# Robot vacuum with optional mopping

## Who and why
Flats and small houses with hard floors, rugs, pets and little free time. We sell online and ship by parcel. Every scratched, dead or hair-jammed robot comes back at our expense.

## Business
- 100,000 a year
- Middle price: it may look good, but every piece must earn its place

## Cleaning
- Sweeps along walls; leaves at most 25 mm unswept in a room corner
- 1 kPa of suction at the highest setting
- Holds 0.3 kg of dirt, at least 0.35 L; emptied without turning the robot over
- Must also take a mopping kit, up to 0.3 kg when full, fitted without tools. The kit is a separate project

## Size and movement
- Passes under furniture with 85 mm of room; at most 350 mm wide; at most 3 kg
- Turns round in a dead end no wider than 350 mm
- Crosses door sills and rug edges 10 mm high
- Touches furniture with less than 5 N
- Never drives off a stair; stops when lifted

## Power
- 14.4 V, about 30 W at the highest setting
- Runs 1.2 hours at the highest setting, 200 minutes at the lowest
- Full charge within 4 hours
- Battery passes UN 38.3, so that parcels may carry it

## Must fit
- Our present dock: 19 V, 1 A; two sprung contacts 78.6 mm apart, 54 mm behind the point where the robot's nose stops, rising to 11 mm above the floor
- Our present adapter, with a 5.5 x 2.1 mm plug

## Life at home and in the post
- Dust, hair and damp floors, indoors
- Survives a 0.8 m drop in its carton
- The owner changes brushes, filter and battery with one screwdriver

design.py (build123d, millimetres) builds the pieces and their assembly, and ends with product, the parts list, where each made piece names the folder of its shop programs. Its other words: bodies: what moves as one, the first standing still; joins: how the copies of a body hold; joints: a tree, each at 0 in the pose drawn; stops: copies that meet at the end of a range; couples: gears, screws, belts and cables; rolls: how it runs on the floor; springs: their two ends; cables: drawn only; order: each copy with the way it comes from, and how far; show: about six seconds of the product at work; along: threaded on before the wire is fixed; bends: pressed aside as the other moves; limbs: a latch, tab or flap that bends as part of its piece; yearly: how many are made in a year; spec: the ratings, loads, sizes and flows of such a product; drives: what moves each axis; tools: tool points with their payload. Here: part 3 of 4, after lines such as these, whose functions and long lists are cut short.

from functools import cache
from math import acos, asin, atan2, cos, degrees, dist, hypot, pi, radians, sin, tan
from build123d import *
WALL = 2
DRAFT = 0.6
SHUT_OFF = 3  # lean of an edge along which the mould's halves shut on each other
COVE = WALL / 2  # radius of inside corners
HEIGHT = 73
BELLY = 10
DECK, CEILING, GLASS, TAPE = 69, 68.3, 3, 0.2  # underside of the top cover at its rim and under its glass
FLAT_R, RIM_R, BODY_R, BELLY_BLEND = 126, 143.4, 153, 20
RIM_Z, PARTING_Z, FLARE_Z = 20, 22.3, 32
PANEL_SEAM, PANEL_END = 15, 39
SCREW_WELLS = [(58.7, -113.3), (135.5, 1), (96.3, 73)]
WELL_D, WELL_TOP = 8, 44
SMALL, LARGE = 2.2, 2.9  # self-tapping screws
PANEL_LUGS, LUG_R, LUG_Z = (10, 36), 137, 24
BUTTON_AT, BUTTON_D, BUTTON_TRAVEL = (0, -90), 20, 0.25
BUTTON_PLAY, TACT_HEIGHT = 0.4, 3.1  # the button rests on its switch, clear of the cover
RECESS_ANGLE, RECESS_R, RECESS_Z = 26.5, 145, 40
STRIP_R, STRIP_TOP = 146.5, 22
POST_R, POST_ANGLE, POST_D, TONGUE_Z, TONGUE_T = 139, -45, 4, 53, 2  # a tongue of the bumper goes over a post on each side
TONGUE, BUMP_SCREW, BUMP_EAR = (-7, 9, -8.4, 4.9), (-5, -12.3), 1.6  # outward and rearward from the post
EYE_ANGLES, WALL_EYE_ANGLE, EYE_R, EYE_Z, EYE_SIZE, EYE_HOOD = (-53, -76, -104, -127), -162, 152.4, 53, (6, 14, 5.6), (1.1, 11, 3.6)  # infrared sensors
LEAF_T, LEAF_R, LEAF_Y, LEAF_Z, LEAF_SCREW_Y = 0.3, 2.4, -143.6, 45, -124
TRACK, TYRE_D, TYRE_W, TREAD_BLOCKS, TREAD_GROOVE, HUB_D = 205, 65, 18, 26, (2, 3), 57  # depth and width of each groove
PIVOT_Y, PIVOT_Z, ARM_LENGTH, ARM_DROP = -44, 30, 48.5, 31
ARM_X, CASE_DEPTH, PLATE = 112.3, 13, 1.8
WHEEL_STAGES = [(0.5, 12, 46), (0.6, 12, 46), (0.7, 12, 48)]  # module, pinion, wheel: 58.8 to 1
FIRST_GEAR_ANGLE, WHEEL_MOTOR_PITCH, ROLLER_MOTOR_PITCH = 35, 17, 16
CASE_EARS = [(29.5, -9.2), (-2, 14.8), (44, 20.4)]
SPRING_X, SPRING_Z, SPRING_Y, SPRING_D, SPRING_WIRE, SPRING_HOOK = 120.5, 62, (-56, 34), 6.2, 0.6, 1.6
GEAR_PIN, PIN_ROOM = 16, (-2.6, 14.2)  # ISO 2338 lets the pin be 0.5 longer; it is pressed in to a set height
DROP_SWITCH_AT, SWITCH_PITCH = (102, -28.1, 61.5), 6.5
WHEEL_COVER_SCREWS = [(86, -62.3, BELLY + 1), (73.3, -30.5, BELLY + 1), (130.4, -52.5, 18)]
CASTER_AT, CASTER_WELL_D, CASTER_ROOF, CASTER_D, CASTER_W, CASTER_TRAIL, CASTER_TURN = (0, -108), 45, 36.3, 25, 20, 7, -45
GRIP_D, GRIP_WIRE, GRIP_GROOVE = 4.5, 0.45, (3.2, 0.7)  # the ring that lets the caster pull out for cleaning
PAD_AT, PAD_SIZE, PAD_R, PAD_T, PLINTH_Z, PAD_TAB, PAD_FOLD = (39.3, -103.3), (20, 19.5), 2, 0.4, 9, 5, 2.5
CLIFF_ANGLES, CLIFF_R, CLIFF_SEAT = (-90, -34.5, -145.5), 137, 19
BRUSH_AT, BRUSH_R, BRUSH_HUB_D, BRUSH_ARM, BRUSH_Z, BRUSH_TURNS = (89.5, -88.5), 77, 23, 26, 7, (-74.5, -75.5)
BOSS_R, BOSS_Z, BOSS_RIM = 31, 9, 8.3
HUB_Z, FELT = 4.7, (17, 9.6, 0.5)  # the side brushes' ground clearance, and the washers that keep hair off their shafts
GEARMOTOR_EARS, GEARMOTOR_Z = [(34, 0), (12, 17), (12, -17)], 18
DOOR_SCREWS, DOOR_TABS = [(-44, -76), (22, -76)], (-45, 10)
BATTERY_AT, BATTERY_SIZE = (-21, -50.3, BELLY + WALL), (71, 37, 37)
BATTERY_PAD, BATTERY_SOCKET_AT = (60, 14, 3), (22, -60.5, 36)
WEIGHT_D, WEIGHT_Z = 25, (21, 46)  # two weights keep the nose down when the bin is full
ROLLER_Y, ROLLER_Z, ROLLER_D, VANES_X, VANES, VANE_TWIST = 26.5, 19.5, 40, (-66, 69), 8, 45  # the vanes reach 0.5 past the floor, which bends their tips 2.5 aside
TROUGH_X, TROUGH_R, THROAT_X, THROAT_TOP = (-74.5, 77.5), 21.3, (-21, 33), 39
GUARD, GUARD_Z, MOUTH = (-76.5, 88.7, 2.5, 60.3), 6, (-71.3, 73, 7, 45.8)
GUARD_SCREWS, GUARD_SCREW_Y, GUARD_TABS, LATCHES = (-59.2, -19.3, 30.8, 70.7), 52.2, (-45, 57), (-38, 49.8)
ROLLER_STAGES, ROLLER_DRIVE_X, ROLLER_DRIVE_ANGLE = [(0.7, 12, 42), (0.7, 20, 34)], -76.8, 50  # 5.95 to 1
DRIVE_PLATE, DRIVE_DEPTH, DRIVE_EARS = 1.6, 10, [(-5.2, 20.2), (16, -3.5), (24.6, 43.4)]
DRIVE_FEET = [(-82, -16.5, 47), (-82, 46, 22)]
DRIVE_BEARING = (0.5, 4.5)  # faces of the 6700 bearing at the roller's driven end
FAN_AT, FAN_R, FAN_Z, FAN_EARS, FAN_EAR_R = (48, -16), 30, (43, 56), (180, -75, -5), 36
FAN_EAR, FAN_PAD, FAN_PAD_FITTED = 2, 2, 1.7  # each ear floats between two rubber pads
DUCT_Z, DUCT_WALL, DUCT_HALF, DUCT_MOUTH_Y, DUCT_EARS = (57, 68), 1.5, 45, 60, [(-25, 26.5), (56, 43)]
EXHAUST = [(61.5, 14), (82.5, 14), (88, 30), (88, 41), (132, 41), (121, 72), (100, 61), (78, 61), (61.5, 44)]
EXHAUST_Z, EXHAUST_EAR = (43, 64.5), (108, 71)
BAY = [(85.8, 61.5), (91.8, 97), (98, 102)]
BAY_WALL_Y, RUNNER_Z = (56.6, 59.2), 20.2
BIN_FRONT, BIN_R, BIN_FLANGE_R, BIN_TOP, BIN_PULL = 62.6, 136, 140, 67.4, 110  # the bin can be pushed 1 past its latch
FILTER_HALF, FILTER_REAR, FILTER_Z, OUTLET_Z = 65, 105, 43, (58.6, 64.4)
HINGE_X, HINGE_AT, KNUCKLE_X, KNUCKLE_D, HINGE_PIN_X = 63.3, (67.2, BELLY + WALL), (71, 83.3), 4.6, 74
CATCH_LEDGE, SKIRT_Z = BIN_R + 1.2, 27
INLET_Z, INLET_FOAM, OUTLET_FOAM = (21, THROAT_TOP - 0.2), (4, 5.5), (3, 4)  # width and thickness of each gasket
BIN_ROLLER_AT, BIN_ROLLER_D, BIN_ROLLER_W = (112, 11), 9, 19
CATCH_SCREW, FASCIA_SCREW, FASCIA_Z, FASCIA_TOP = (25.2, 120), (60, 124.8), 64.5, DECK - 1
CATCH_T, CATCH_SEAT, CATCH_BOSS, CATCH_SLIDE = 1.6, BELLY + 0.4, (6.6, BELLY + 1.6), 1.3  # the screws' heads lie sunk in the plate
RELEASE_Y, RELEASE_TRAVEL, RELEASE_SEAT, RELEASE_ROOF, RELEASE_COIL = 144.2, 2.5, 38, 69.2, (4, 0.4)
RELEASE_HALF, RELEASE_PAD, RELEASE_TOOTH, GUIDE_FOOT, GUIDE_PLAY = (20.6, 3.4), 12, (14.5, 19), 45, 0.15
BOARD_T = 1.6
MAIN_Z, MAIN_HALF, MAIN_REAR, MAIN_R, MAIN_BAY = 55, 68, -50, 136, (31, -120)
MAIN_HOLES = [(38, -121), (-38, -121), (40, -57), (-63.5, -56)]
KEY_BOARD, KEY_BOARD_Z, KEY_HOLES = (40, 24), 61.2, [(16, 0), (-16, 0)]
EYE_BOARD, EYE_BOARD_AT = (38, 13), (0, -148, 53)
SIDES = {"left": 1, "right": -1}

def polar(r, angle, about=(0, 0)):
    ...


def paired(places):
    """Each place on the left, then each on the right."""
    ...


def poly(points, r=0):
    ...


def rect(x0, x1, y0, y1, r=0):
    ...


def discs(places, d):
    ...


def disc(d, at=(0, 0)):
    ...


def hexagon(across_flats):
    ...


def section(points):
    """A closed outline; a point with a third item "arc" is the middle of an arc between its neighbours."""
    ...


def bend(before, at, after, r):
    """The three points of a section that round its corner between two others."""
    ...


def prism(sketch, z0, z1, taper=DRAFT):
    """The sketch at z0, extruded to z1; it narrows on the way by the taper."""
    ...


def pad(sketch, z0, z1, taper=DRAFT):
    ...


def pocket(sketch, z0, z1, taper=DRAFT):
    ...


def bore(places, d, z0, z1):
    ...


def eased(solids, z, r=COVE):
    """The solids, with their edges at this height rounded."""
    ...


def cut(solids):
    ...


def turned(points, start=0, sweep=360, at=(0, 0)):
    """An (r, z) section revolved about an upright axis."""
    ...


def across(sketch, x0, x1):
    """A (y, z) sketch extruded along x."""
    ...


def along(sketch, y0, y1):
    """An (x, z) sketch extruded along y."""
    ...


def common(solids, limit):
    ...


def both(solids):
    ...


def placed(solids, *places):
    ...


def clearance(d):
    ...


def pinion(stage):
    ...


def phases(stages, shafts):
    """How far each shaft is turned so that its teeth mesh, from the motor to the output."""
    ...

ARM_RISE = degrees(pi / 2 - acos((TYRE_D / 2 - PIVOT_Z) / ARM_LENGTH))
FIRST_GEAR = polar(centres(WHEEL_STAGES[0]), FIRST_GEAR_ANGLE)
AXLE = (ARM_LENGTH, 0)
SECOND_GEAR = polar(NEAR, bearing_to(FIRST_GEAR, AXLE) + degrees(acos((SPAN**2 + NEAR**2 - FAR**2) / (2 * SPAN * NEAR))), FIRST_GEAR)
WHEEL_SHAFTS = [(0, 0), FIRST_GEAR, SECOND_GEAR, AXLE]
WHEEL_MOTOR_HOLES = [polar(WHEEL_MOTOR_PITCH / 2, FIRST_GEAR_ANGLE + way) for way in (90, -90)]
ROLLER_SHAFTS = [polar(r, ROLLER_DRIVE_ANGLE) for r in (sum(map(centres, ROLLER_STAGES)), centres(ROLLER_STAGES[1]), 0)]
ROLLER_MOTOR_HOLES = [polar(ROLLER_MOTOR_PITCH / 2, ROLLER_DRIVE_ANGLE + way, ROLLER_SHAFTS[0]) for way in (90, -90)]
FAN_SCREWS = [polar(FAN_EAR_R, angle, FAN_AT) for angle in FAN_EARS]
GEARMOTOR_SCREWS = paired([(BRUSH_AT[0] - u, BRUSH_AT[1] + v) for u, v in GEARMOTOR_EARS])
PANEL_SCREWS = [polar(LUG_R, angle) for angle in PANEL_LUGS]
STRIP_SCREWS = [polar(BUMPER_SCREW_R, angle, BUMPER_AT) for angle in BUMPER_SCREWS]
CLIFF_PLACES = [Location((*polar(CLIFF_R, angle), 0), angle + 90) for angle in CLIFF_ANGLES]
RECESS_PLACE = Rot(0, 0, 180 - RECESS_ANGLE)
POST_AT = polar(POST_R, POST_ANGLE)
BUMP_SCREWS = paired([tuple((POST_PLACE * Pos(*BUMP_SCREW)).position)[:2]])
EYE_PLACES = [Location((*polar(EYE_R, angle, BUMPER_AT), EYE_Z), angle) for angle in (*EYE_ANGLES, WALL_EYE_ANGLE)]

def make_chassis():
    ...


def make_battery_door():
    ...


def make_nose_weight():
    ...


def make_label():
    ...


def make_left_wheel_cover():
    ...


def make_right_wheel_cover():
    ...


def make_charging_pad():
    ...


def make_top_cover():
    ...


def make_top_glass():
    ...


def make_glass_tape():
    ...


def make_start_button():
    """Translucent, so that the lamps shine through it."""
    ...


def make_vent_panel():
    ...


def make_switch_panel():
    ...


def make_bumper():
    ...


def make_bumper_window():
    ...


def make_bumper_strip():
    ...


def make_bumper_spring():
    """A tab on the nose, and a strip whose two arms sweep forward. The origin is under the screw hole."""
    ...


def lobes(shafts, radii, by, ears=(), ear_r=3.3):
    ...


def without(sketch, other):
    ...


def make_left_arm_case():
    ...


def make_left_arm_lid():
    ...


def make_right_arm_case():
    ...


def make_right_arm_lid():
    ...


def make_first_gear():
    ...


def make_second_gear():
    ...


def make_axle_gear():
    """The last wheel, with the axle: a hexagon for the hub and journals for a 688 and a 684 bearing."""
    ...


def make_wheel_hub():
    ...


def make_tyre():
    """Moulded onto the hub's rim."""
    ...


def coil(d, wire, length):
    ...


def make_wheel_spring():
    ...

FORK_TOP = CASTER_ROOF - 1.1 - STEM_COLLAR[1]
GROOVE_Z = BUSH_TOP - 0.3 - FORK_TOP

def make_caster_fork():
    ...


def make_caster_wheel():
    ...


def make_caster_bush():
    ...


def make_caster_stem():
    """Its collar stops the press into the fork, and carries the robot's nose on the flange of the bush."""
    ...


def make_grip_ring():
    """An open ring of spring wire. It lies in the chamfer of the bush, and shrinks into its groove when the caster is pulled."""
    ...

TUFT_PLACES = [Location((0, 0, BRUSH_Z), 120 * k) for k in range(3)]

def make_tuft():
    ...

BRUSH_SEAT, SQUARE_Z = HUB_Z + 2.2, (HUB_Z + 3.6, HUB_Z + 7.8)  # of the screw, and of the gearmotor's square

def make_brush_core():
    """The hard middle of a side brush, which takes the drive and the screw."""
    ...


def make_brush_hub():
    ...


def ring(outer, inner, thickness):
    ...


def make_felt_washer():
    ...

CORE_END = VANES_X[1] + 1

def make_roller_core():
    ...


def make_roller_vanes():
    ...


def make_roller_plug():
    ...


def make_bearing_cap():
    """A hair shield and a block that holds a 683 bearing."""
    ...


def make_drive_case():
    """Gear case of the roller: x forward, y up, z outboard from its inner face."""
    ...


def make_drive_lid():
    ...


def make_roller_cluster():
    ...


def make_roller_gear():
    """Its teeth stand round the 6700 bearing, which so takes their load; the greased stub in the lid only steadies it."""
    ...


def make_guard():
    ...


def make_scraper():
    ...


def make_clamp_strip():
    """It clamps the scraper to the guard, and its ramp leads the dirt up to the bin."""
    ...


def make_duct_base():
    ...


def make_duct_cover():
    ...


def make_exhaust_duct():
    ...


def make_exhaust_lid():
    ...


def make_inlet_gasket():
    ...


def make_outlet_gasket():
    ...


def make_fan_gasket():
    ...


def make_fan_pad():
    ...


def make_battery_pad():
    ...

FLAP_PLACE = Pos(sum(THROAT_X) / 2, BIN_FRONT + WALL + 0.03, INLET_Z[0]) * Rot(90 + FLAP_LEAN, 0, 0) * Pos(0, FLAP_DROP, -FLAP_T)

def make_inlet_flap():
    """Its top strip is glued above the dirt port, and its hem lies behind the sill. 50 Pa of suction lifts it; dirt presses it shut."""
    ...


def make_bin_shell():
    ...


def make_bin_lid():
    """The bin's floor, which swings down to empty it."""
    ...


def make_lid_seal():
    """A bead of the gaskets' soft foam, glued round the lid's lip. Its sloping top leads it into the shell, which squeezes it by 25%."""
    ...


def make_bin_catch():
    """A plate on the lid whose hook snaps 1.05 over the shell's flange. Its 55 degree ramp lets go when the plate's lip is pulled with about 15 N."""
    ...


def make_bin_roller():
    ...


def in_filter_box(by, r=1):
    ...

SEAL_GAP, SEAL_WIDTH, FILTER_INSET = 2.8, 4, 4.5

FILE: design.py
def make_filter_frame():
    with BuildPart() as p:
        pad(in_filter_box(0.3), FILTER_Z, FILTER_Z + 1.6, 0)
        pad(in_filter_box(SEAL_GAP), FILTER_Z, FILTER_Z + 15)
        pocket(in_filter_box(FILTER_INSET), FILTER_Z + 1.6, FILTER_Z + 16, -DRAFT)
        for x0, x1 in ((2.2, 31.6), (36, 59.5)):
            for y0, y1 in ((70, 76), (80.5, 99.5)):
                cut(both(prism(rect(x0, x1, y0, y1, 1), FILTER_Z - 1, FILTER_Z + 2, 0)))
        pad(rect(-0.8, 0.8, 76, 94), FILTER_Z, FILTER_Z - 9)  # grip
    return p.part


def make_filter_seal():
    """Foam round the frame. Squeezed by 30%, it seals the frame and holds it in the box."""
    with BuildPart() as p:
        pad(without(in_filter_box(SEAL_GAP - SEAL_WIDTH, 2.5), in_filter_box(SEAL_GAP)), 0, SEAL_WIDTH, 0)
    return p.part


def slab(thickness):
    with BuildPart() as p:
        pad(in_filter_box(FILTER_INSET + 0.1), 0, thickness, 0)
    return p.part


def make_filter_mesh():
    return slab(0.3)


def make_filter_foam():
    return slab(3)


def make_fine_filter():
    box = in_filter_box(FILTER_INSET + 0.6).bounding_box()
    with BuildPart() as p:
        pad(without(in_filter_box(FILTER_INSET - 0.05), in_filter_box(FILTER_INSET + 1.1)), 0, 10, 0)
        folds = [(box.min.X + k * box.size.X / 40, 0.5 + 8.2 * (k % 2)) for k in range(41)]
        add(along(poly(folds + [(x, z + 0.9) for x, z in folds[::-1]]), box.min.Y, box.max.Y))
    return p.part


def tail_plan(z0, z1, taper=DRAFT):
    left = [polar(120, PANEL_END + 0.3), polar(200, PANEL_END + 0.3), (150, 200)]
    return prism(poly(left + [(-x, y) for x, y in left[::-1]]), z0, z1, taper)


def tail(solids, widest):
    """What lies between the side panels, with its ends drafted both ways from this height."""
    return common(solids, tail_plan(widest, RIM_Z - 1)) + common(solids, tail_plan(widest, DECK))


def trim_curve(t):
    """The trim's section, t inside its skin: it runs round the shell's flange, and its tongue lies inside the fascia."""
    return [(BIN_FLANGE_R, RIM_Z + 1.1 * t), (145 - 0.4 * t, RIM_Z + 1.1 * t), (148.6 - 0.75 * t, 22.4 + 0.65 * t, "arc"), (150.3 - 0.9 * t, SKIRT_Z), (150.25 - 0.8 * t, SKIRT_Z + 4)]


def make_bin_trim():
    ledge_z = RUNNER_Z + WALL
    with BuildPart() as p:
        add(tail(turned(trim_curve(0) + trim_curve(WALL)[::-1], 20, 140), SKIRT_Z))
        cut(both(common(prism(disc(2 * RIM_R + 1.8), RIM_Z - 1, 24, 0), prism(rect(BAY[2][0] - 0.6, 140, 0, 140), RIM_Z - 1, 24, 0))))
        # ledges lie on the shell's flange, set the trim's height and bear the thumb; they are welded from above, and their energy directors have melted away
        ledge = turned([(BIN_R + 0.4, ledge_z), (BIN_FLANGE_R + 2, ledge_z), (BIN_FLANGE_R + 1.9, ledge_z + 1.5), (BIN_R + 0.5, ledge_z + 1.5)], 30, 60)
        for x0, x1 in ((27, FASCIA_SCREW[0] - 5), (FASCIA_SCREW[0] + 5, 88)):
            add(both(common(ledge, prism(rect(x0, x1, 0, 150), ledge_z, SKIRT_Z, 0))))
        # cup of the release button's spring, which is also its stop
        add(common(prism(disc(6.8, (0, RELEASE_Y)), GUIDE_FOOT - 1.5 - RELEASE_TRAVEL, RIM_Z, -0.55), turned([*trim_curve(1), (150, DECK), (BIN_FLANGE_R, DECK)], 70, 40)))
        pocket(disc(RELEASE_COIL[0] + 0.3, (0, RELEASE_Y)), RELEASE_SEAT, RELEASE_ROOF, -0.55)
        pocket(disc(2.8, (0, RELEASE_Y)), RIM_Z + 3, RELEASE_SEAT, -0.55)
    return p.part


def fascia_skin(t):
    foot = [(0, SKIRT_Z - t), (BODY_R - 0.45 - t, SKIRT_Z - t)] if t else [(0, SKIRT_Z), (BODY_R - 1.5, SKIRT_Z), (BODY_R - 0.5, SKIRT_Z + 3)]
    edge, middle = (BODY_R - 0.9 - t, FASCIA_Z + WALL - t), (0, FASCIA_Z + WALL - t)
    return turned([*foot, *(bend(foot[-1], edge, middle, COVE) if t == WALL else [edge]), middle], -90)


def release_plan(by):
    x, y = RELEASE_HALF
    return rect(-x - by, x + by, RELEASE_Y - y - by, RELEASE_Y + y + by)


def fascia_edge(z):
    """The radius of the inner edge of the fascia's ends, at this height."""
    return BODY_R - 0.8 - WALL + (FASCIA_Z - z) * tan(radians(SHUT_OFF))


def end_bevel():
    """Inside each end of the fascia; it widens downward, so that the parting line leans."""
    r, lean = fascia_edge(FASCIA_Z), Vector(tan(radians(SHUT_OFF)), -tan(radians(DRAFT)), -1)
    end = (FASCIA_Z - SKIRT_Z - 3) * tan(radians(DRAFT))
    with BuildPart() as p:
        bevel = poly([polar(2, -30, (r, end)), polar(4, 150, (r, end)), (r - 4, end - 1)])
        extrude(bevel.moved(Pos(0, 0, FASCIA_Z)), amount=FASCIA_Z - RIM_Z, dir=lean.normalized())
    return both(placed(p.solids(), Rot(0, 0, PANEL_END + 0.3)))


def make_bin_fascia():
    top, (end, side) = FASCIA_Z + WALL, (half + GUIDE_PLAY for half in RELEASE_HALF)
    front, rear = RELEASE_Y - side, RELEASE_Y + side
    with BuildPart() as shell:
        add(fascia_skin(0))
        add(turned([(BODY_R - 2.6, top - 1), (BODY_R - 0.9, top - 1), (BODY_R - 0.95, FASCIA_TOP), (BODY_R - 2.5, FASCIA_TOP)], -90))
        add(common(prism(rect(-end - 1.4, end + 1.4, front - 1.2, 160), top - 1, FASCIA_TOP), prism(disc(2 * BODY_R - 3), FASCIA_Z, DECK, 0)))
        cut(fascia_skin(WALL))
        # a channel 23 deep guides each end of the release button
        channel = poly([(end - 4, front), (end - 4, front - 1.1), (end + 1.1, front - 1.1), (end + 1.1, 155), (end, 155), (end, front)])
        add(common(both(prism(channel, GUIDE_FOOT, top - 1, -DRAFT) + prism(rect(end - 4, end - 3, rear, 155), GUIDE_FOOT, top - 1, -DRAFT)), fascia_skin(1)))
    with BuildPart() as p:
        add(tail(list(shell.solids()), SKIRT_Z + 3))
        cut(end_bevel())
        pocket(rect(-3, 3, BODY_R - 4, BODY_R - 2.05), SKIRT_Z, SKIRT_Z + 2)  # clears the trim's gate
        bore([(0, 0)], 2 * BIN_R - 0.4, FASCIA_Z - 1, DECK)
        cut(both(common(prism(disc(2 * RIM_R + 1), FASCIA_Z - 1, DECK, 0), prism(rect(BAY[1][0] + 1, 140, 0, 140), FASCIA_Z - 1, DECK, 0))))
        pocket(release_plan(GUIDE_PLAY), GUIDE_FOOT, DECK)
        bore(paired([FASCIA_SCREW]), clearance(SMALL), FASCIA_Z - 1, top + 1)
    return p.part


def make_release_button():
    """Its two teeth stand 1.7 deep in the top cover; pressed down, it draws them out with 0.8 to spare. Its guides let it tilt by 0.3 at a tooth."""
    (end, side), foot, shoulder = RELEASE_HALF, GUIDE_FOOT - 1.5, FASCIA_TOP - 0.3
    y0, y1 = RELEASE_Y - side + 0.3, RELEASE_Y + side - 0.3
    with BuildPart() as p:
        pad(rect(-end - 1.4, end + 1.4, RELEASE_Y - side - 1, RELEASE_Y + side), foot, GUIDE_FOOT, 0)  # its flange stops under the guides
        pad(release_plan(0), GUIDE_FOOT, shoulder)
        pad(rect(-RELEASE_PAD, RELEASE_PAD, y0, y1), shoulder, HEIGHT - 1.8)
        add(both(across(poly([(y0, shoulder), (RELEASE_Y + 1.29, shoulder), (RELEASE_Y + 1.24, DECK + 1.7), (RELEASE_Y + 0.6, DECK + 1.7)]), *RELEASE_TOOTH)))
        cut(both(eased(prism(rect(3.5, end - 1.3, y0 + 0.9, y1 - 0.9, 1), foot, shoulder - 1.5), shoulder - 1.5, 0.6)))
        cut(both(eased(prism(rect(3.8, RELEASE_PAD - 1.4, y0 + 1.2, y1 - 1.2, 1), shoulder - 2.5, HEIGHT - 3.3), HEIGHT - 3.3, 0.6)))
        pocket(disc(RELEASE_COIL[0] + 0.2, (0, RELEASE_Y)), RELEASE_ROOF, foot, -DRAFT)
    return p.part


def make_release_spring():
    return coil(*RELEASE_COIL, RELEASE_ROOF - RELEASE_SEAT)


# ---- Boards, bare
def main_outline():
    with BuildSketch() as s:
        add(rect(-MAIN_HALF, MAIN_HALF, -150, MAIN_REAR))
        Circle(MAIN_R, mode=Mode.INTERSECT)
        add(discs(paired(SCREW_WELLS[:1]), 8.4), mode=Mode.SUBTRACT)
        add(rect(-MAIN_BAY[0], MAIN_BAY[0], -150, MAIN_BAY[1], 1), mode=Mode.SUBTRACT)
    return s.sketch


def board(outline, holes=()):
    with BuildPart() as p:
        pad(outline, 0, BOARD_T, 0)
        if holes:
            bore(holes, 2.7, 0, BOARD_T)
    return p.part


def make_main_board():
    return board(main_outline(), MAIN_HOLES)


def make_button_board():
    return board(rect(-KEY_BOARD[0] / 2, KEY_BOARD[0] / 2, -KEY_BOARD[1] / 2, KEY_BOARD[1] / 2), KEY_HOLES)


def make_bumper_board():
    return board(rect(-EYE_BOARD[0] / 2, EYE_BOARD[0] / 2, -EYE_BOARD[1] / 2, EYE_BOARD[1] / 2))


# ---- Bought parts
def lathe(points):
    with BuildPart() as p:
        add(turned(points))
    return p.part


def screw(d, length, tapping=True):
    head, high, tip = (0.95 * d, 0.83 * d, 0.8 * d) if tapping else (d, 0.84 * d, 0.3)
    with BuildPart() as p:
        add(turned([(0, -length), (0.1 * d if tapping else 0.38 * d, -length), (d / 2, tip - length), (d / 2, 0), (head, 0), (head, 0.55 * high), (0.63 * head, high), (0, high)]))
        for turn in (0, 90):
            cut(placed(prism(rect(-0.5 * d, 0.5 * d, -0.1 * d, 0.1 * d), 0.4 * high, high + 1, 0), Rot(0, 0, turn)))
    return p.part


def make_fan_screw():
    with BuildPart() as p:
        add(screw(SMALL, 6.5))
        pad(disc(8), 0, 0.6, 0)
    return p.part


def dowel(d, length):
    c = d / 10
    return lathe([(0, 0), (d / 2 - c, 0), (d / 2, c), (d / 2, length - c), (d / 2 - c, length), (0, length)])


def bearing_rings(bore_d, outside, width):
    step = bore_d + 0.325 * (outside - bore_d)
    return ring(step, bore_d, width), ring(outside, step + 0.3, width)


def can_motor(d, length, spigot, shaft, pitch):
    """A brushed motor's can: its face at z = 0, its tags at the far end."""
    with BuildPart() as p:
        add(turned([(shaft / 2 + 0.03, -length - 2), (4, -length - 2), (4, -length), (d / 2, -length), (d / 2, -0.8), (d / 2 - 0.8, 0), (spigot / 2, 0), (spigot / 2, 1.5), (shaft / 2 + 0.03, 1.5)]))
        bore([(0, pitch / 2), (0, -pitch / 2)], 2.5, -4, 0)
        for y in (8.5, -8.5):
            pad(rect(-1.2, 1.2, y - 0.25, y + 0.25), -length, -length - 3.5, 0)
    return p.part


def make_wheel_motor():
    with BuildPart() as p:
        add(can_motor(24.4, 30.8, 6.4, 2, WHEEL_MOTOR_PITCH))
        pad(without(disc(24), disc(8)), -31.8, -33, 0)  # encoder board, Hall sensor and socket
        pad(rect(-10.5, -7.5, -2, 2), -33, -35, 0)
        pad(rect(7, 10.8, -5, 5), -33, -35.6, 0)
    return p.part


def make_wheel_rotor():
    """The motor's shaft, with the encoder's magnet and the brass pinion that it comes with."""
    with BuildPart() as p:
        add(turned([(0, -35.6), (6, -35.6), (6, -33.3), (1, -33.3), (1, 7.4), (0, 7.4)]))
        pad(pinion(WHEEL_STAGES[0]), 2, 6.8, 0)
    return p.part


def make_roller_motor():
    return can_motor(27.7, 38, 10, 2.3, ROLLER_MOTOR_PITCH)


def make_roller_rotor():
    with BuildPart() as p:
        pad(disc(2.3), -41, 5.4, 0)
        pad(pinion(ROLLER_STAGES[0]), 5.4, 9.7, 0)
    return p.part

def make_gearmotor():
    """Side brush drive: the output on the axis, the upright motor toward +x."""
    with BuildPart() as p:
        pad(lobes([(0, 0), (16, 0)], (9.5, 14), 0), 14.5, 26, 0)
        pad(lobes([(16, 0)], (13.2,), 0, GEARMOTOR_EARS, 5.2), GEARMOTOR_Z, GEARMOTOR_Z + 1.6, 0)
        pad(disc(9.6), SQUARE_Z[1] + 0.4, 14.5, 0)
        add(turned([(0, 26), (12.2, 26), (12.2, 44.5), (11.4, 45.3), (3, 45.3), (3, 46.5), (0, 46.5)], at=(16, 0)))
        for y in (8, -8):
            pad(rect(15, 17, y - 0.25, y + 0.25), 45, 48.3, 0)
        bore(GEARMOTOR_EARS, clearance(SMALL), 17, 21)
        bore([(0, 0)], 6.1, 9, 22)
    return p.part


def make_gearmotor_output():
    with BuildPart() as p:
        pad(disc(6), SQUARE_Z[1], 21.9, 0)
        pad(rect(-2.25, 2.25, -2.25, 2.25, 0.5), *SQUARE_Z, 0)
        bore([(0, 0)], 2.5, SQUARE_Z[0], SQUARE_Z[0] + 7)
    return p.part


def make_fan():
    z0, z1 = FAN_Z
    outlet = (EXHAUST[0][0] + 2.8 - FAN_AT[0], EXHAUST[1][0] - 2.7 - FAN_AT[0], EXHAUST[0][1] - FAN_AT[1])
    with BuildPart() as p:
        pad(lobes([(0, 0)], (FAN_R,), 0), z0, z1, 0)
        pad(rect(outlet[0], outlet[1], 4, outlet[2] + 3), z0 + DUCT_WALL + 0.1, z1, 0)
        for angle in FAN_EARS:
            add(placed(prism(rect(FAN_R - 2, FAN_EAR_R + 5.4, -5.4, 5.4, 2), z0, z0 + FAN_EAR, 0), Rot(0, 0, angle)))
        add(turned([(0, z0 - 15), (15, z0 - 15), (17, z0 - 13), (17, z0), (0, z0)]))
        bore([(0, 0)], 2 * FAN_R - 2.4, z0 + 1.2, z1 - 1.2)
        pocket(rect(outlet[0] + 1, outlet[1] - 1, 5.2, outlet[2] + 4), z0 + 2.6, z1 - 1.2, 0)
        bore([(0, 0)], 30, z1 - 2, z1)
        bore([(0, 0)], 3.06, z0 - 12, z0 + 2)
        bore([polar(FAN_EAR_R, angle) for angle in FAN_EARS], 6, z0, z0 + FAN_EAR)
    return p.part


def make_impeller():
    z = FAN_Z[0] + 1.7
    with BuildPart() as p:
        add(turned([(0, z - 13.6), (1.5, z - 13.6), (1.5, z), (24, z), (24, z + 1), (6, z + 1), (3, z + 6), (0, z + 7)]))
        blade = section([polar(9, 0), (*polar(17, -22), "arc"), polar(23.7, -52), polar(23.7, -49), (*polar(17.6, -19.5), "arc"), polar(9.4, 5)])
        add(placed(prism(blade, z + 1, z + 8.8, 0), *[Rot(0, 0, 40 * k) for k in range(9)]))
        pad(without(disc(48), disc(29)), z + 8.8, z + 9.6, 0)
    return p.part


def make_battery():
    """Four 18650 cells and their protection board in a shrink sleeve."""
    length, width, height = BATTERY_SIZE
    with BuildPart() as p:
        add(across(rect(-width / 2, width / 2, 0, height, 9.2), -length / 2, length / 2))
    return p.part


def make_battery_socket():
    """It snaps into the roof of the battery well, where the battery's plug goes in from below."""
    with BuildPart() as p:
        pad(rect(-4, 4, -6.8, 6.8), -9, 6, 0)
        pad(rect(-4.8, 4.8, -7.8, 7.8), 0, 1.2, 0)
        add(placed(across(poly([(6.7, -WALL - 0.1), (7.5, -WALL - 0.1), (6.7, -6)]), -1.5, 1.5), Rot(0, 0, 0), Rot(0, 0, 180)))
        pocket(rect(-3.2, 3.2, -6, 6), -9, -4, 0)
    return p.part


def make_cliff_sensor():
    with BuildPart() as p:
        pad(rect(-11.95, 11.95, -3.15, 3.15), 0, 12, 0)
        pad(rect(-11, 11, -2.3, 2.3), -2.5, 0, 0)
        add(across(poly([(1.5, -2.1), (3.1, -2.1), (2.3, -4), (1.5, -4)]), -2, 2))  # snap tab
        for x in (5.8, -5.8):
            with Locations((x, 0, -2.5)):
                Sphere(2.1)
    return p.part


def make_bump_sensor():
    """It lies on its side, and its bracket is clocked by the rim. Its beam is 1.2 inside the slot's mouth."""
    mouth, side = TONGUE[0] - 0.2, TONGUE[2] - 1.2
    with BuildPart() as p:
        pad(rect(mouth - 9.5, mouth, -2.5, 2.5), -4.8, 4.8, 0)
        pocket(rect(mouth - 6, mouth, -3, 3), -1.8, 1.8, 0)
        pad(poly([(mouth - 9.5, 0), (mouth - 9.5, side), (mouth - 4, side - 5.4), (1.1, side - 5.4), (1.6, side), (mouth - 6, side), (mouth - 6, 0)]), -BUMP_EAR / 2, BUMP_EAR / 2, 0)
        bore([BUMP_SCREW], clearance(SMALL), -1, 1)
    return p.part


def make_infrared_sensor():
    """Emitter and receiver look along +x, each through its own lens, in a hood that reaches the window."""
    (deep, wide, high), (hood, hood_wide, hood_high) = EYE_SIZE, EYE_HOOD
    lenses = [(y, 0) for y in (-3.2, 3.2)]
    with BuildPart() as p:
        add(across(rect(-wide / 2, wide / 2, -high / 2, high / 2), -deep, 0))
        add(across(rect(-hood_wide / 2, hood_wide / 2, -hood_high / 2, hood_high / 2), 0, hood))
        cut(across(discs(lenses, 3), 0.3, hood))
    return p.part


def make_drop_switch():
    with BuildPart() as p:
        pad(rect(-6.4, 6.4, -4.8, 1.7), 0, 5.8, 0)
        for x in (-5, 0, 5):
            pad(rect(x - 0.45, x + 0.45, 1.7, 4.7), 2.7, 3.1, 0)
        bore([(SWITCH_PITCH / 2, 0), (-SWITCH_PITCH / 2, 0)], 2, 0, 6)
    return p.part


def make_drop_lever():
    with BuildPart() as p:
        pad(poly([(-5.6, -4.8), (-5.6, -5.5), (12.6, -8.3), (12.6, -8.05), (-5.3, -5.3), (-5.3, -4.8)]), 1, 4.8, 0)
    return p.part


def make_tact_switch():
    with BuildPart() as p:
        pad(rect(-3, 3, -3, 3), 0, TACT_HEIGHT - BUTTON_TRAVEL, 0)
        bore([(0, 0)], 3.06, 1, TACT_HEIGHT)
    return p.part


def make_tact_plunger():
    return lathe([(0, 1.4), (1.5, 1.4), (1.5, TACT_HEIGHT), (0, TACT_HEIGHT)])


def make_rocker():
    with BuildPart() as p:
        pad(rect(-9.5, 9.5, -6.35, 6.35), -11, 0, 0)
        pad(rect(-10.5, 10.5, -7.5, 7.5), 0, 2, 0)
        add(along(poly([(-8.3, 2), (8.3, 2), (8.3, 5.1), (-8.3, 3.1)]), -5, 5))
        add(both(along(poly([(9.4, -2.2), (10, -2.2), (9.4, -7)]), -2, 2)))  # barbs that snap behind the panel
        for x in (3.5, -3.5):
            pad(rect(x - 0.4, x + 0.4, -2.4, 2.4), -17.1, -11, 0)
    return p.part


def make_jack():
    return lathe([(0, -13), (3.25, -13), (3.25, -8), (4, -8), (4, 0), (5, 0), (5, 2), (2.85, 2), (2.85, -7), (1, -7), (1, 0), (0, 0)])


def make_jack_nut():
    with BuildPart() as p:
        pad(hexagon(13), 0, 4, 0)
        bore([(0, 0)], 8, 0, 4)
    return p.part


# ---- Places
WHEEL_TURNS, ROLLER_TURNS = phases(WHEEL_STAGES, WHEEL_SHAFTS), phases(ROLLER_STAGES, ROLLER_SHAFTS)
ROLLER_FRAME = Plane((0, ROLLER_Y, ROLLER_Z), (0, 1, 0), (1, 0, 0)).location
DRIVE_FRAME = Plane((ROLLER_DRIVE_X, ROLLER_Y, ROLLER_Z), (0, -1, 0), (-1, 0, 0)).location
CASTER_FRAME = Location((*CASTER_AT, 0), CASTER_TURN)
CASTER_AXLE = CASTER_FRAME * Pos(0, CASTER_TRAIL, CASTER_D / 2) * Rot(0, 90, 0)
BIN_AXLE = Pos(0, *BIN_ROLLER_AT) * Rot(0, 90, 0)
BRUSH_FRAMES = [Location((side * BRUSH_AT[0], BRUSH_AT[1], 0), turn) for side, turn in zip((1, -1), BRUSH_TURNS)]
FLIP = Rot(180, 0, 0)


def arm_frame(side):
    return Plane((side * ARM_X, PIVOT_Y, PIVOT_Z), (0, *polar(1, ARM_RISE)), (1, 0, 0)).location


def in_arm(side, at=(0, 0), z=0, turn=0):
    return arm_frame(side) * Location((*at, side * z), turn) * (FLIP if side < 0 else Rot(0, 0, 0))


def in_arms(places, z=0, turn=0):
    return [in_arm(side, at, z, turn) for side in (1, -1) for at in places]


def in_drive(at=(0, 0), z=0, turn=0):
    return DRIVE_FRAME * Location((*at, z), turn)


def in_recess(y, r):
    return RECESS_PLACE * Plane((r, y, RECESS_Z), (0, 0, 1), (1, 0, 0)).location


def from_above(places, z):
    return [Pos(*at[:2], z) for at in places]


def from_below(places, z=None):
    return [Pos(*at[:2], z or at[2]) * FLIP for at in places]


SCREWS = {  # kind: {what they hold: places}
    "Small screw": {
        "left cover": from_below(paired(WHEEL_COVER_SCREWS))[:3],
        "right cover": from_below(paired(WHEEL_COVER_SCREWS))[3:],
        "left lid": in_arms(CASE_EARS, CASE_DEPTH + 0.1)[:3],
        "right lid": in_arms(CASE_EARS, CASE_DEPTH + 0.1)[3:],
        "gearmotors": from_above(GEARMOTOR_SCREWS, GEARMOTOR_Z + 1.6),
        "bump sensors": from_above(BUMP_SCREWS, TONGUE_Z + BUMP_EAR / 2),
        "ducts": from_above(DUCT_EARS, DUCT_Z[0] + DUCT_WALL) + from_above([EXHAUST_EAR], EXHAUST_Z[1]),
        "drive lid": [in_drive(at, DRIVE_DEPTH + 1.5) for at in DRIVE_EARS],
        "drive": [Pos(x, y, z + WALL) for x, y, z in DRIVE_FEET],
        "panels": from_above(paired(PANEL_SCREWS), LUG_Z + WALL),
        "main board": from_above(MAIN_HOLES, MAIN_Z + BOARD_T),
        "button board": from_below([(BUTTON_AT[0] + x, BUTTON_AT[1] + y) for x, y in KEY_HOLES], KEY_BOARD_Z),
        "leaf": from_above([(0, LEAF_SCREW_Y)], LEAF_Z + LEAF_T),
        "strip": from_below(STRIP_SCREWS, STRIP_TOP - 1.5),
        "guard": from_below([(x, GUARD_SCREW_Y) for x in GUARD_SCREWS], GUARD_Z + 1),
        "catch": from_below(paired([CATCH_SCREW]), CATCH_SEAT),
        "fascia": from_above(paired([FASCIA_SCREW]), FASCIA_Z + WALL),
    },
    "Large screw": {
        "left hub": [in_arm(1, AXLE, -14) * FLIP],
        "right hub": [in_arm(-1, AXLE, -14) * FLIP],
        "top cover": from_below(paired(SCREW_WELLS), WELL_TOP),
        "door": from_below(DOOR_SCREWS, BELLY + 1),  # the owner's screwdriver for the side brushes fits these too
    },
    "Long screw": {"weights": from_above(paired([PAD_AT]), WEIGHT_Z[1])},
    "Motor screw": {
        "left motor": in_arms(WHEEL_MOTOR_HOLES, PLATE)[:2],
        "right motor": in_arms(WHEEL_MOTOR_HOLES, PLATE)[2:],
        "roller motor": [in_drive(at, DRIVE_PLATE) for at in ROLLER_MOTOR_HOLES],
    },
}


def screw_places(kind):
    return [place for places in SCREWS[kind].values() for place in places]


def screws(*uses):
    """The names of the screws that hold these things."""
    return [f"{kind}-{n}" for kind, groups in SCREWS.items() for n, use in enumerate([use for use, places in groups.items() for _ in places], 1) if use in uses]


def copies(piece, places):
    return [place * piece for place in places]


if __name__ == "__main__":
    inner_688, outer_688 = bearing_rings(8, 16, 5)
    inner_684, outer_684 = bearing_rings(4, 9, 4)
    inner_683, outer_683 = bearing_rings(3, 7, 3)
    inner_6700, outer_6700 = bearing_rings(10, 15, 4)
    origin, upright = Location(), Rot(90, 0, 0)
    assembly = Compound(children=[
        origin * make_chassis(),  # Chassis-1
        origin * make_top_cover(),  # Top cover-1
        Pos(0, 0, HEIGHT - GLASS - TAPE) * make_glass_tape(),  # Glass tape-1
        Pos(0, 0, HEIGHT - GLASS) * make_top_glass(),  # Top glass-1
        Pos(*BUTTON_AT, CEILING) * make_start_button(),  # Start button-1
        origin * make_vent_panel(),  # Vent panel-1
        origin * make_switch_panel(),  # Switch panel-1
        origin * make_battery_door(),  # Battery door-1
        Pos(0, 0, BELLY - 0.2) * make_label(),  # Label-1
        origin * make_left_wheel_cover(),  # Left wheel cover-1
        origin * make_right_wheel_cover(),  # Right wheel cover-1
        *copies(make_charging_pad(), from_above(paired([PAD_AT]), PLINTH_Z - PAD_T)),  # Charging pad
        origin * make_bumper(),  # Bumper-1
        origin * make_bumper_window(),  # Bumper window-1
        origin * make_bumper_strip(),  # Bumper strip-1
        Pos(0, LEAF_SCREW_Y, LEAF_Z) * make_bumper_spring(),  # Bumper spring-1
        arm_frame(1) * make_left_arm_case(),  # Left arm case-1
        arm_frame(1) * make_left_arm_lid(),  # Left arm lid-1
        arm_frame(-1) * make_right_arm_case(),  # Right arm case-1
        arm_frame(-1) * make_right_arm_lid(),  # Right arm lid-1
        *copies(make_wheel_motor(), in_arms([(0, 0)], 0, FIRST_GEAR_ANGLE)),  # Wheel motor
        *copies(make_wheel_rotor(), in_arms([(0, 0)], 0, WHEEL_TURNS[0])),  # Wheel rotor
        *copies(make_first_gear(), in_arms([FIRST_GEAR], 0, WHEEL_TURNS[1])),  # First gear
        *copies(make_second_gear(), in_arms([SECOND_GEAR], 0, WHEEL_TURNS[2])),  # Second gear
        *copies(make_axle_gear(), in_arms([AXLE])),  # Axle gear
        *copies(dowel(2, GEAR_PIN), in_arms([FIRST_GEAR, SECOND_GEAR], PIN_ROOM[1] - 0.2 - GEAR_PIN)),  # Gear pin
        *copies(inner_688, in_arms([AXLE], -4.2)),  # Wheel bearing inner ring
        *copies(outer_688, in_arms([AXLE], -4.2)),  # Wheel bearing outer ring
        *copies(inner_684, in_arms([AXLE], CASE_DEPTH - 4)),  # Lid bearing inner ring
        *copies(outer_684, in_arms([AXLE], CASE_DEPTH - 4)),  # Lid bearing outer ring
        *copies(make_wheel_hub(), in_arms([AXLE])),  # Wheel hub
        *copies(make_tyre(), in_arms([AXLE], TRACK / 2 - ARM_X)),  # Tyre
        *copies(make_wheel_spring(), [Pos(side * SPRING_X, SPRING_Y[1] - SPRING_HOOK, SPRING_Z) * upright for side in (1, -1)]),  # Wheel spring
        *copies(make_drop_switch(), switches := [Pos(*DROP_SWITCH_AT), Pos(-DROP_SWITCH_AT[0], DROP_SWITCH_AT[1], DROP_SWITCH_AT[2] + 5.8) * Rot(0, 180, 0)]),  # Drop switch
        *copies(make_drop_lever(), switches),  # Drop lever
        CASTER_FRAME * make_caster_fork(),  # Caster fork-1
        CASTER_AXLE * make_caster_wheel(),  # Caster wheel-1
        CASTER_AXLE * Pos(0, 0, -14) * dowel(2, 28),  # Caster axle-1
        Pos(*CASTER_AT, CASTER_ROOF) * make_caster_bush(),  # Caster bush-1
        Pos(*CASTER_AT, FORK_TOP) * make_caster_stem(),  # Caster stem-1
        Pos(*CASTER_AT, FORK_TOP + GROOVE_Z + GRIP_GROOVE[1] - GRIP_WIRE / 2) * make_grip_ring(),  # Grip ring-1
        *copies(make_gearmotor(), [Location((*BRUSH_AT, 0), 180), Pos(-BRUSH_AT[0], BRUSH_AT[1], 0)]),  # Brush gearmotor
        *copies(make_gearmotor_output(), BRUSH_FRAMES),  # Brush shaft
        *copies(make_brush_core(), BRUSH_FRAMES),  # Brush core
        *copies(make_brush_hub(), BRUSH_FRAMES),  # Brush hub
        *copies(make_tuft(), [frame * place for frame in BRUSH_FRAMES for place in TUFT_PLACES]),  # Tuft
        *copies(screw(2.5, 6, False), from_below(paired([BRUSH_AT]), BRUSH_SEAT)),  # Brush screw
        *copies(make_felt_washer(), from_above(paired([BRUSH_AT]), BOSS_RIM - FELT[2])),  # Felt washer
        ROLLER_FRAME * make_roller_core(),  # Roller core-1
        ROLLER_FRAME * make_roller_vanes(),  # Roller vanes-1
        ROLLER_FRAME * make_roller_plug(),  # Roller plug-1
        ROLLER_FRAME * Pos(0, 0, CORE_END - 9) * dowel(3, 20),  # Roller pin-1
        ROLLER_FRAME * Pos(0, 0, CORE_END + 1) * inner_683,  # Roller bearing inner ring-1
        ROLLER_FRAME * Pos(0, 0, CORE_END + 1) * outer_683,  # Roller bearing outer ring-1
        ROLLER_FRAME * make_bearing_cap(),  # Bearing cap-1
        DRIVE_FRAME * make_drive_case(),  # Drive case-1
        DRIVE_FRAME * make_drive_lid(),  # Drive lid-1
        in_drive(ROLLER_SHAFTS[0], 0, ROLLER_DRIVE_ANGLE) * make_roller_motor(),  # Roller motor-1
        in_drive(ROLLER_SHAFTS[0], 0, ROLLER_TURNS[0]) * make_roller_rotor(),  # Roller rotor-1
        in_drive(ROLLER_SHAFTS[1], 0, ROLLER_TURNS[1]) * make_roller_cluster(),  # Roller cluster-1
        in_drive(ROLLER_SHAFTS[1]) * dowel(2, 12),  # Cluster pin-1
        DRIVE_FRAME * make_roller_gear(),  # Roller gear-1
        in_drive(z=DRIVE_BEARING[0]) * inner_6700,  # Drive bearing inner ring-1
        in_drive(z=DRIVE_BEARING[0]) * outer_6700,  # Drive bearing outer ring-1
        origin * make_guard(),  # Guard-1
        origin * make_scraper(),  # Scraper-1
        origin * make_clamp_strip(),  # Clamp strip-1
        Pos(*FAN_AT, 0) * make_fan(),  # Fan-1
        Pos(*FAN_AT, 0) * make_impeller(),  # Impeller-1
        *copies(make_fan_pad(), [Pos(*at, z - (FAN_PAD - FAN_PAD_FITTED) / 2) for z in (FAN_Z[0] - FAN_PAD_FITTED, FAN_Z[0] + FAN_EAR) for at in FAN_SCREWS]),  # Fan pad
        *copies(make_fan_screw(), from_above(FAN_SCREWS, FAN_Z[0] + FAN_EAR + FAN_PAD_FITTED)),  # Fan screw
        Pos(*FAN_AT, FAN_Z[1]) * make_fan_gasket(),  # Fan gasket-1
        origin * make_duct_base(),  # Duct base-1
        origin * make_duct_cover(),  # Duct cover-1
        origin * make_exhaust_duct(),  # Exhaust duct-1
        origin * make_exhaust_lid(),  # Exhaust lid-1
        Pos(sum(THROAT_X) / 2, BAY_WALL_Y[1] - 0.8 + INLET_FOAM[1], sum(INLET_Z) / 2) * upright * make_inlet_gasket(),  # Inlet gasket-1
        Pos(0, DUCT_MOUTH_Y + OUTLET_FOAM[1], sum(OUTLET_Z) / 2) * upright * make_outlet_gasket(),  # Outlet gasket-1
        origin * make_bin_shell(),  # Bin shell-1
        origin * make_bin_lid(),  # Bin lid-1
        origin * make_lid_seal(),  # Lid seal-1
        FLAP_PLACE * make_inlet_flap(),  # Inlet flap-1
        *copies(dowel(2, 12), [Pos(side * HINGE_PIN_X, *HINGE_AT) * Rot(0, 90 * side, 0) for side in (1, -1)]),  # Hinge pin
        origin * make_bin_catch(),  # Bin catch-1
        BIN_AXLE * make_bin_roller(),  # Bin roller-1
        BIN_AXLE * Pos(0, 0, -12) * dowel(2, 24),  # Bin axle-1
        origin * make_filter_frame(),  # Filter frame-1
        Pos(0, 0, FILTER_Z + 1.6) * make_filter_seal(),  # Filter seal-1
        Pos(0, 0, FILTER_Z + 1.6) * make_filter_mesh(),  # Filter mesh-1
        Pos(0, 0, FILTER_Z + 1.9) * make_filter_foam(),  # Filter foam-1
        Pos(0, 0, FILTER_Z + 4.9) * make_fine_filter(),  # Fine filter-1
        origin * make_bin_trim(),  # Bin trim-1
        origin * make_bin_fascia(),  # Bin fascia-1
        origin * make_release_button(),  # Release button-1
        Pos(0, RELEASE_Y, RELEASE_SEAT) * make_release_spring(),  # Release spring-1
        Pos(*BATTERY_AT) * make_battery(),  # Battery-1
        Pos(*BATTERY_AT) * Pos(0, 0, BATTERY_SIZE[2] - 0.3 * BATTERY_PAD[2]) * make_battery_pad(),  # Battery pad-1
        Pos(*BATTERY_SOCKET_AT) * make_battery_socket(),  # Battery socket-1
        Pos(0, 0, MAIN_Z) * make_main_board(),  # Main board-1
        Pos(*BUTTON_AT, KEY_BOARD_Z) * make_button_board(),  # Button board-1
        Pos(*BUTTON_AT, KEY_BOARD_Z + BOARD_T) * make_tact_switch(),  # Tact switch-1
        Pos(*BUTTON_AT, KEY_BOARD_Z + BOARD_T) * make_tact_plunger(),  # Tact plunger-1
        Pos(*EYE_BOARD_AT) * upright * make_bumper_board(),  # Bumper board-1
        *copies(make_cliff_sensor(), [place * Pos(0, 0, CLIFF_SEAT) for place in CLIFF_PLACES]),  # Cliff sensor
        *copies(make_bump_sensor(), [Location((*POST_AT, TONGUE_Z), POST_ANGLE), Location((-POST_AT[0], POST_AT[1], TONGUE_Z), 180 - POST_ANGLE) * FLIP]),  # Bump sensor
        *copies(make_infrared_sensor(), EYE_PLACES),  # Infrared sensor
        *copies(make_nose_weight(), from_above(paired([PAD_AT]), WEIGHT_Z[0])),  # Nose weight
        in_recess(-8.5, RECESS_R + 0.3) * make_rocker(),  # Power switch-1
        in_recess(9, RECESS_R + 0.26) * make_jack(),  # Charging jack-1
        in_recess(9, RECESS_R - 5.8) * make_jack_nut(),  # Jack nut-1
        *copies(screw(SMALL, 6.5), screw_places("Small screw")),  # Small screw
        *copies(screw(LARGE, 9.5), screw_places("Large screw")),  # Large screw
        *copies(screw(LARGE, 32), screw_places("Long screw")),  # Long screw
        *copies(screw(2.5, 5, False), screw_places("Motor screw")),  # Motor screw
    ])


# ---- The product
UP, DOWN, X, Y = [0, 0, 1], [0, 0, -1], [1, 0, 0], [0, 1, 0]
BLACK, GLOSS, GREY, NATURAL, SMOKE = "#1b1b1d plastic", "#0e0e10 plastic", "#b4b3ae plastic", "#ecebe4 plastic", "#343a4c clear"
POM = "acetal (POM)"
MADE = {
    ("ABS", BLACK): ["Chassis", "Battery door", "Left wheel cover", "Right wheel cover", "Bumper strip", "Wheel hub", "Roller core", "Roller plug", "Clamp strip"],
    ("ABS", GLOSS): ["Vent panel", "Switch panel"],
    (POM, GLOSS): ["Caster fork"],
    ("PC-ABS", GLOSS): ["Top cover", "Bumper"],
    ("PA6-GF30", GLOSS): ["Left arm case", "Left arm lid", "Right arm case", "Right arm lid"],
    ("PA6-GF30", BLACK): ["Drive case", "Drive lid"],
    ("ABS", GREY): ["Duct base", "Duct cover", "Exhaust duct", "Exhaust lid"],
    ("PC", "#c9ccd2 clear"): ["Start button"],
    ("PP", "#2a2a2c plastic"): ["Brush core"],
    ("ABS", "#d6d6d8 plastic"): ["Bin trim"],
    ("ABS", "#4a4c53 plastic"): ["Bin fascia"],
    ("ABS", "#ece68a plastic"): ["Guard"],
    ("PC", GLOSS): ["Bumper window"],
    ("PC", SMOKE): ["Bin shell", "Bin lid", "Bin catch"],
    ("ABS", "#24508f plastic"): ["Filter frame"],
    (POM, NATURAL): ["First gear", "Axle gear", "Roller gear"],
    (POM, BLACK): ["Caster wheel", "Bin roller", "Bearing cap", "Release button"],
    ("PA6", NATURAL): ["Second gear", "Roller cluster"],
    ("TPE", "#85878b rubber"): ["Tyre"],
    ("TPE", "#55565a rubber"): ["Roller vanes"],
    ("TPE", "#2a2a2c rubber"): ["Brush hub"],
    ("rubber EPDM", "#38383a rubber"): ["Scraper"],
    ("rubber EPDM", "black rubber"): ["Fan pad", "Inlet flap"],
    ("foam", "dark grey foam"): ["Inlet gasket", "Outlet gasket", "Fan gasket", "Filter foam", "Filter seal", "Lid seal", "Glass tape", "Battery pad"],
    ("felt", "black felt"): ["Felt washer"],
    ("PET", "white plastic"): ["Label"],
    ("brass C260", "nickel"): ["Charging pad"],
    ("stainless spring steel 301", "stainless steel"): ["Bumper spring"],
    ("spring steel", "zinc steel"): ["Wheel spring", "Release spring"],
    ("cold-heading steel C10C", "zinc steel"): ["Caster stem"],
    ("mild steel S235", "zinc steel"): ["Nose weight"],
    ("FR4", "green plastic"): ["Main board", "Button board", "Bumper board"],
}
STANDARD = {  # the machine screws come with a locking patch
    "Small screw": "TAPPING 2.2x6.5", "Large screw": "TAPPING 2.9x9.5", "Long screw": "TAPPING 2.9x32", "Motor screw": "ISO7045 M2.5x5", "Brush screw": "ISO7045 M2.5x6",
    "Gear pin": "ISO2338 2x16", "Cluster pin": "ISO2338 2x12", "Hinge pin": "ISO2338 2x12", "Caster axle": "ISO2338 2x28", "Bin axle": "ISO2338 2x24", "Roller pin": "ISO2338 3x20",
    **{f"{name} bearing {part} ring": f"BEARING {size}" for name, size in (("Wheel", 688), ("Lid", 684), ("Roller", 683)) for part in ("inner", "outer")},
    "Power switch": "SWITCH rocker", "Charging jack": "JACK 5.5x2.1", "Jack nut": "ISO4035 M8x1",
}


def unit(name, finish, material, parts):
    """The pieces of one bought unit, with their grams."""
    return {piece: {"bought": name, "finish": finish, "material": material, "grams": grams} for piece, grams in parts.items()}


def tapped(places, z0, z1):
    return [{"male": False, "d": 2.5, "pitch": 0.45, "from": [*at, z0], "to": [*at, z1]} for at in places]


PIECES = {
    **{name: {"folder": name.lower().replace(" ", "_"), "material": material, "finish": finish} for (material, finish), names in MADE.items() for name in names},
    **{name: {"bought": size} for name, size in STANDARD.items()},
    **unit("brushed DC motor 370, 14.4 V 2 W, 5000 rpm, with Hall encoder and pinion m0.5 z12", "zinc steel", "steel", {"Wheel motor": 56, "Wheel rotor": 4}),
    **unit("brushed DC motor 385, 14.4 V 7 W, 7500 rpm, with pinion m0.7 z12", "zinc steel", "steel", {"Roller motor": 78, "Roller rotor": 3.5}),
    **unit("geared DC motor 14.4 V 1 W, 40 to 1, 150 rpm", NATURAL, "steel", {"Brush gearmotor": 44, "Brush shaft": 2}),
    **unit("blower with brushless DC motor and driver, 14.4 V 15 W, 15000 rpm", BLACK, "PBT-GF30", {"Fan": 95, "Impeller": 30}),
    **unit("flanged plain bush 4 x 7 x 10, nylon", NATURAL, "PA6", {"Caster bush": 0.5}),
    **unit("round wire snap ring for a 4 mm shaft, 0.45 wire", "stainless steel", "stainless spring steel 301", {"Grip ring": 0.013}),
    **unit("sealed ball bearing 6700-2RS, 10 x 15 x 4", "steel", "steel", {"Drive bearing inner ring": 0.8, "Drive bearing outer ring": 1.1}),
    **unit("Li-ion battery pack 4S 18650, 14.4 V 2600 mAh, with protection board and thermistor", "#2b62b5 plastic", "PVC", {"Battery": 200}),
    **unit("toughened glass plate 266 x 3, black", GLOSS, "glass", {"Top glass": 414}),
    **unit("infrared cliff sensor module 3.3 V", GLOSS, "PC", {"Cliff sensor": 3}),
    **unit("slotted optical switch 3.3 V, on a bracket", BLACK, "PC", {"Bump sensor": 1}),
    **unit("infrared proximity sensor module 3.3 V, with lenses and a pulsed emitter, 10 to 100 mm", GLOSS, "PC", {"Infrared sensor": 0.8}),
    **unit("lever microswitch 12.8 x 6.5 x 5.8, 30 V 0.1 A", BLACK, "PBT-GF30", {"Drop switch": 0.6}),
    **unit("lever microswitch 12.8 x 6.5 x 5.8, 30 V 0.1 A", "stainless steel", "stainless spring steel 301", {"Drop lever": 0.1}),
    **unit("tact switch 6 x 6 x 3.1, 12 V 50 mA", BLACK, "PA6", {"Tact switch": 0.2, "Tact plunger": 0.05}),
    **unit("nylon bristle tuft 60 long", "#3c3c3e plastic", "PA6", {"Tuft": 0.3}),
    **unit("woven nylon filter mesh, 100 micron", "#3d4259 plastic", "PA6", {"Filter mesh": 0.7}),
    **unit("pleated fine filter 121 x 32 x 10", "white paper", "PP", {"Fine filter": 8}),
    **unit("pan-head screw for plastics 2.2 x 6.5 with an 8 mm collar", "zinc steel", "steel", {"Fan screw": 0.5}),
    **unit("keyed panel socket for a wire plug, 3 poles, 3.96 mm pitch, 10 A", BLACK, "PA6", {"Battery socket": 2}),
}
PIECES["Wheel motor"]["threads"] = tapped([(0, way * WHEEL_MOTOR_PITCH / 2) for way in (1, -1)], 0, -4)
PIECES["Roller motor"]["threads"] = tapped([(0, way * ROLLER_MOTOR_PITCH / 2) for way in (1, -1)], 0, -4)
PIECES["Brush shaft"]["threads"] = tapped([(0, 0)], SQUARE_Z[0], SQUARE_Z[0] + 7)
PIECES["Fan screw"]["threads"] = [{"male": True, "d": SMALL, "pitch": -1, "from": [0, 0, 0], "to": [0, 0, -6.5]}]
PIECES["Wheel rotor"]["finish"] = PIECES["Roller rotor"]["finish"] = "brass"
PIECES["Hinge pin"]["finish"] = "stainless steel"
PIECES["Charging pad"]["set"] = True
for name in ("Bumper spring", "Drop lever", "Tuft", "Grip ring"):
    PIECES[name]["flexible"] = True


def point(place):
    return [round(v, 3) for v in place.position]


def hinge(name, on, at, axis, **more):
    return {"name": name, "type": "hinge", "on": on, "moves": name, "at": list(at), "axis": list(axis), **more}


def slide(name, on, at, axis, travel, back=0, **more):
    return {"name": name, "type": "slide", "on": on, "moves": name, "at": list(at), "axis": axis, "range": [-back, travel], **more}


def put(names, way=None, travel=30, **more):
    return {"put": [names] if isinstance(names, str) else names, **({"from": way, "travel": travel} if way else {}), **more}


def group(name, *steps):
    return {"group": name, "steps": list(steps)}


def geared(follows, drive, stage, small, large):
    return {"follows": follows, "drive": drive, "ratio": -stage[2] / stage[1], "between": [small, large]}


bodies, joins, joints, couples, stops, springs, bends, drives = {"frame": ["Chassis-1"]}, [], [], [], [], [], [], []
modules, from_the_top = [], []

for n, (side, way) in enumerate(SIDES.items(), 1):
    case, lid, pins = f"{side.title()} arm case-1", f"{side.title()} arm lid-1", [f"Gear pin-{2 * n - 1}", f"Gear pin-{2 * n}"]
    arm, rotor, first, second, road, brush = (f"{side} {name}" for name in ("arm", "rotor", "first gear", "second gear", "wheel", "brush"))
    tufts, out, inward = [f"Tuft-{3 * n - k}" for k in range(3)], [way, 0, 0], [-way, 0, 0]
    bodies |= {
        arm: [case, lid, *pins, f"Wheel motor-{n}", f"Wheel bearing outer ring-{n}", f"Lid bearing outer ring-{n}", *screws(f"{side} lid", f"{side} motor")],
        rotor: [f"Wheel rotor-{n}"],
        first: [f"First gear-{n}"],
        second: [f"Second gear-{n}"],
        road: [f"Axle gear-{n}", f"Wheel hub-{n}", f"Tyre-{n}", f"Wheel bearing inner ring-{n}", f"Lid bearing inner ring-{n}", *screws(f"{side} hub")],
        brush: [f"Brush shaft-{n}", f"Brush core-{n}", f"Brush hub-{n}", f"Brush screw-{n}", *tufts],
    }
    joins += [
        # pins and bearings are pressed in to locate them, and are shut in between case, axle and lid
        *[[pin, case, "press"] for pin in pins],
        [f"Wheel bearing outer ring-{n}", case, "press"], [f"Lid bearing outer ring-{n}", lid, "press"],
        [f"Wheel bearing inner ring-{n}", f"Axle gear-{n}", "press"], [f"Lid bearing inner ring-{n}", f"Axle gear-{n}", "press"],
        [f"Wheel hub-{n}", f"Tyre-{n}", "overmould"],
        *[[insert, f"Brush hub-{n}", "overmould"] for insert in (f"Brush core-{n}", *tufts)],
        [f"Felt washer-{n}", "Chassis-1", "glue"], [f"Drop switch-{n}", "Chassis-1", "press"], [f"Hinge pin-{n}", "Bin lid-1", "glue"],
        [f"Charging pad-{n}", "Chassis-1", "stake"],  # its tabs are folded over, not upset
    ]
    joints += [
        hinge(arm, "frame", point(in_arm(way)), [-1, 0, 0], range=[0, ARM_DROP], lifted=True, holds_by="load"),  # the robot's weight holds it on its stop, against the spring
        *[hinge(name, arm, point(in_arm(way, at, 4)), X) for name, at in zip((rotor, first, second, road), WHEEL_SHAFTS)],
        hinge(brush, "frame", (way * BRUSH_AT[0], BRUSH_AT[1], 15), [0, 0, -way]),
    ]
    couples += [
        geared(second, road, WHEEL_STAGES[2], f"Second gear-{n}", f"Axle gear-{n}"),
        geared(first, second, WHEEL_STAGES[1], f"First gear-{n}", f"Second gear-{n}"),
        geared(rotor, first, WHEEL_STAGES[0], f"Wheel rotor-{n}", f"First gear-{n}"),
    ]
    stops += [{"joint": arm, "at": at, "between": [case, "Chassis-1"]} for at in (0, ARM_DROP)]
    springs.append({"copy": f"Wheel spring-{n}", "from": [arm, [way * SPRING_X, SPRING_Y[0] + SPRING_HOOK, SPRING_Z]], "to": ["frame", [way * SPRING_X, SPRING_Y[1] - SPRING_HOOK, SPRING_Z]]})
    bends.append([f"Drop lever-{n}", case])
    drives += [
        {"joint": road, "by": [f"Wheel motor-{n}", f"Wheel rotor-{n}"], "rated": 0.15, "peak": 0.5, "speed": 510, "brake": False},
        {"joint": brush, "by": [f"Brush gearmotor-{n}", f"Brush shaft-{n}"], "rated": 0.03, "peak": 0.08, "speed": 900, "brake": False},
    ]
    modules += [
        group(f"{side} lid", put(lid), put([f"Lid bearing outer ring-{n}", f"Lid bearing inner ring-{n}"], inward)),
        group(road, put(f"Wheel hub-{n}"), put(f"Tyre-{n}", inward)),
        group(
            arm, put(case), put([f"Wheel motor-{n}", f"Wheel rotor-{n}"], inward, 50), put(screws(f"{side} motor"), out),
            put([f"Wheel bearing outer ring-{n}", f"Wheel bearing inner ring-{n}"], out), put(pins, out),
            put(f"Axle gear-{n}", out), put(f"First gear-{n}", out), put(f"Second gear-{n}", out), put(f"@{side} lid", out), put(screws(f"{side} lid"), out),
            put(f"@{road}", inward), put(screws(f"{side} hub"), inward),
        ),
        put(f"@{arm}", DOWN, 80), put(f"{side.title()} wheel cover-1", DOWN), put(screws(f"{side} cover"), DOWN),
    ]
    from_the_top += [put([f"Drop switch-{n}", f"Drop lever-{n}"], UP), put(f"Wheel spring-{n}", UP), put([f"Brush gearmotor-{n}", f"Brush shaft-{n}"], UP, 70)]

EYES = [f"Infrared sensor-{n}" for n in range(1, len(EYE_PLACES) + 1)]
bodies |= {
    "caster": ["Caster fork-1", "Caster stem-1", "Grip ring-1", "Caster axle-1"],
    "caster wheel": ["Caster wheel-1"],
    "roller": ["Roller core-1", "Roller vanes-1", "Roller plug-1", "Roller pin-1", "Roller bearing inner ring-1", "Roller gear-1", "Drive bearing inner ring-1"],
    "roller cluster": ["Roller cluster-1"],
    "roller rotor": ["Roller rotor-1"],
    "fan": ["Impeller-1"],
    "bumper": ["Bumper-1", "Bumper window-1", "Bumper strip-1", "Bumper board-1", *EYES, *screws("strip")],
    "bin": ["Bin shell-1", "Inlet flap-1", "Filter frame-1", "Filter seal-1", "Filter mesh-1", "Filter foam-1", "Fine filter-1", "Bin trim-1", "Bin fascia-1", "Release spring-1", *screws("fascia")],
    "bin lid": ["Bin lid-1", "Lid seal-1", "Hinge pin-1", "Hinge pin-2", "Bin catch-1", "Bin axle-1", *screws("catch")],
    "bin roller": ["Bin roller-1"],
    "release": ["Release button-1"],
    "start": ["Start button-1", "Tact plunger-1"],
}
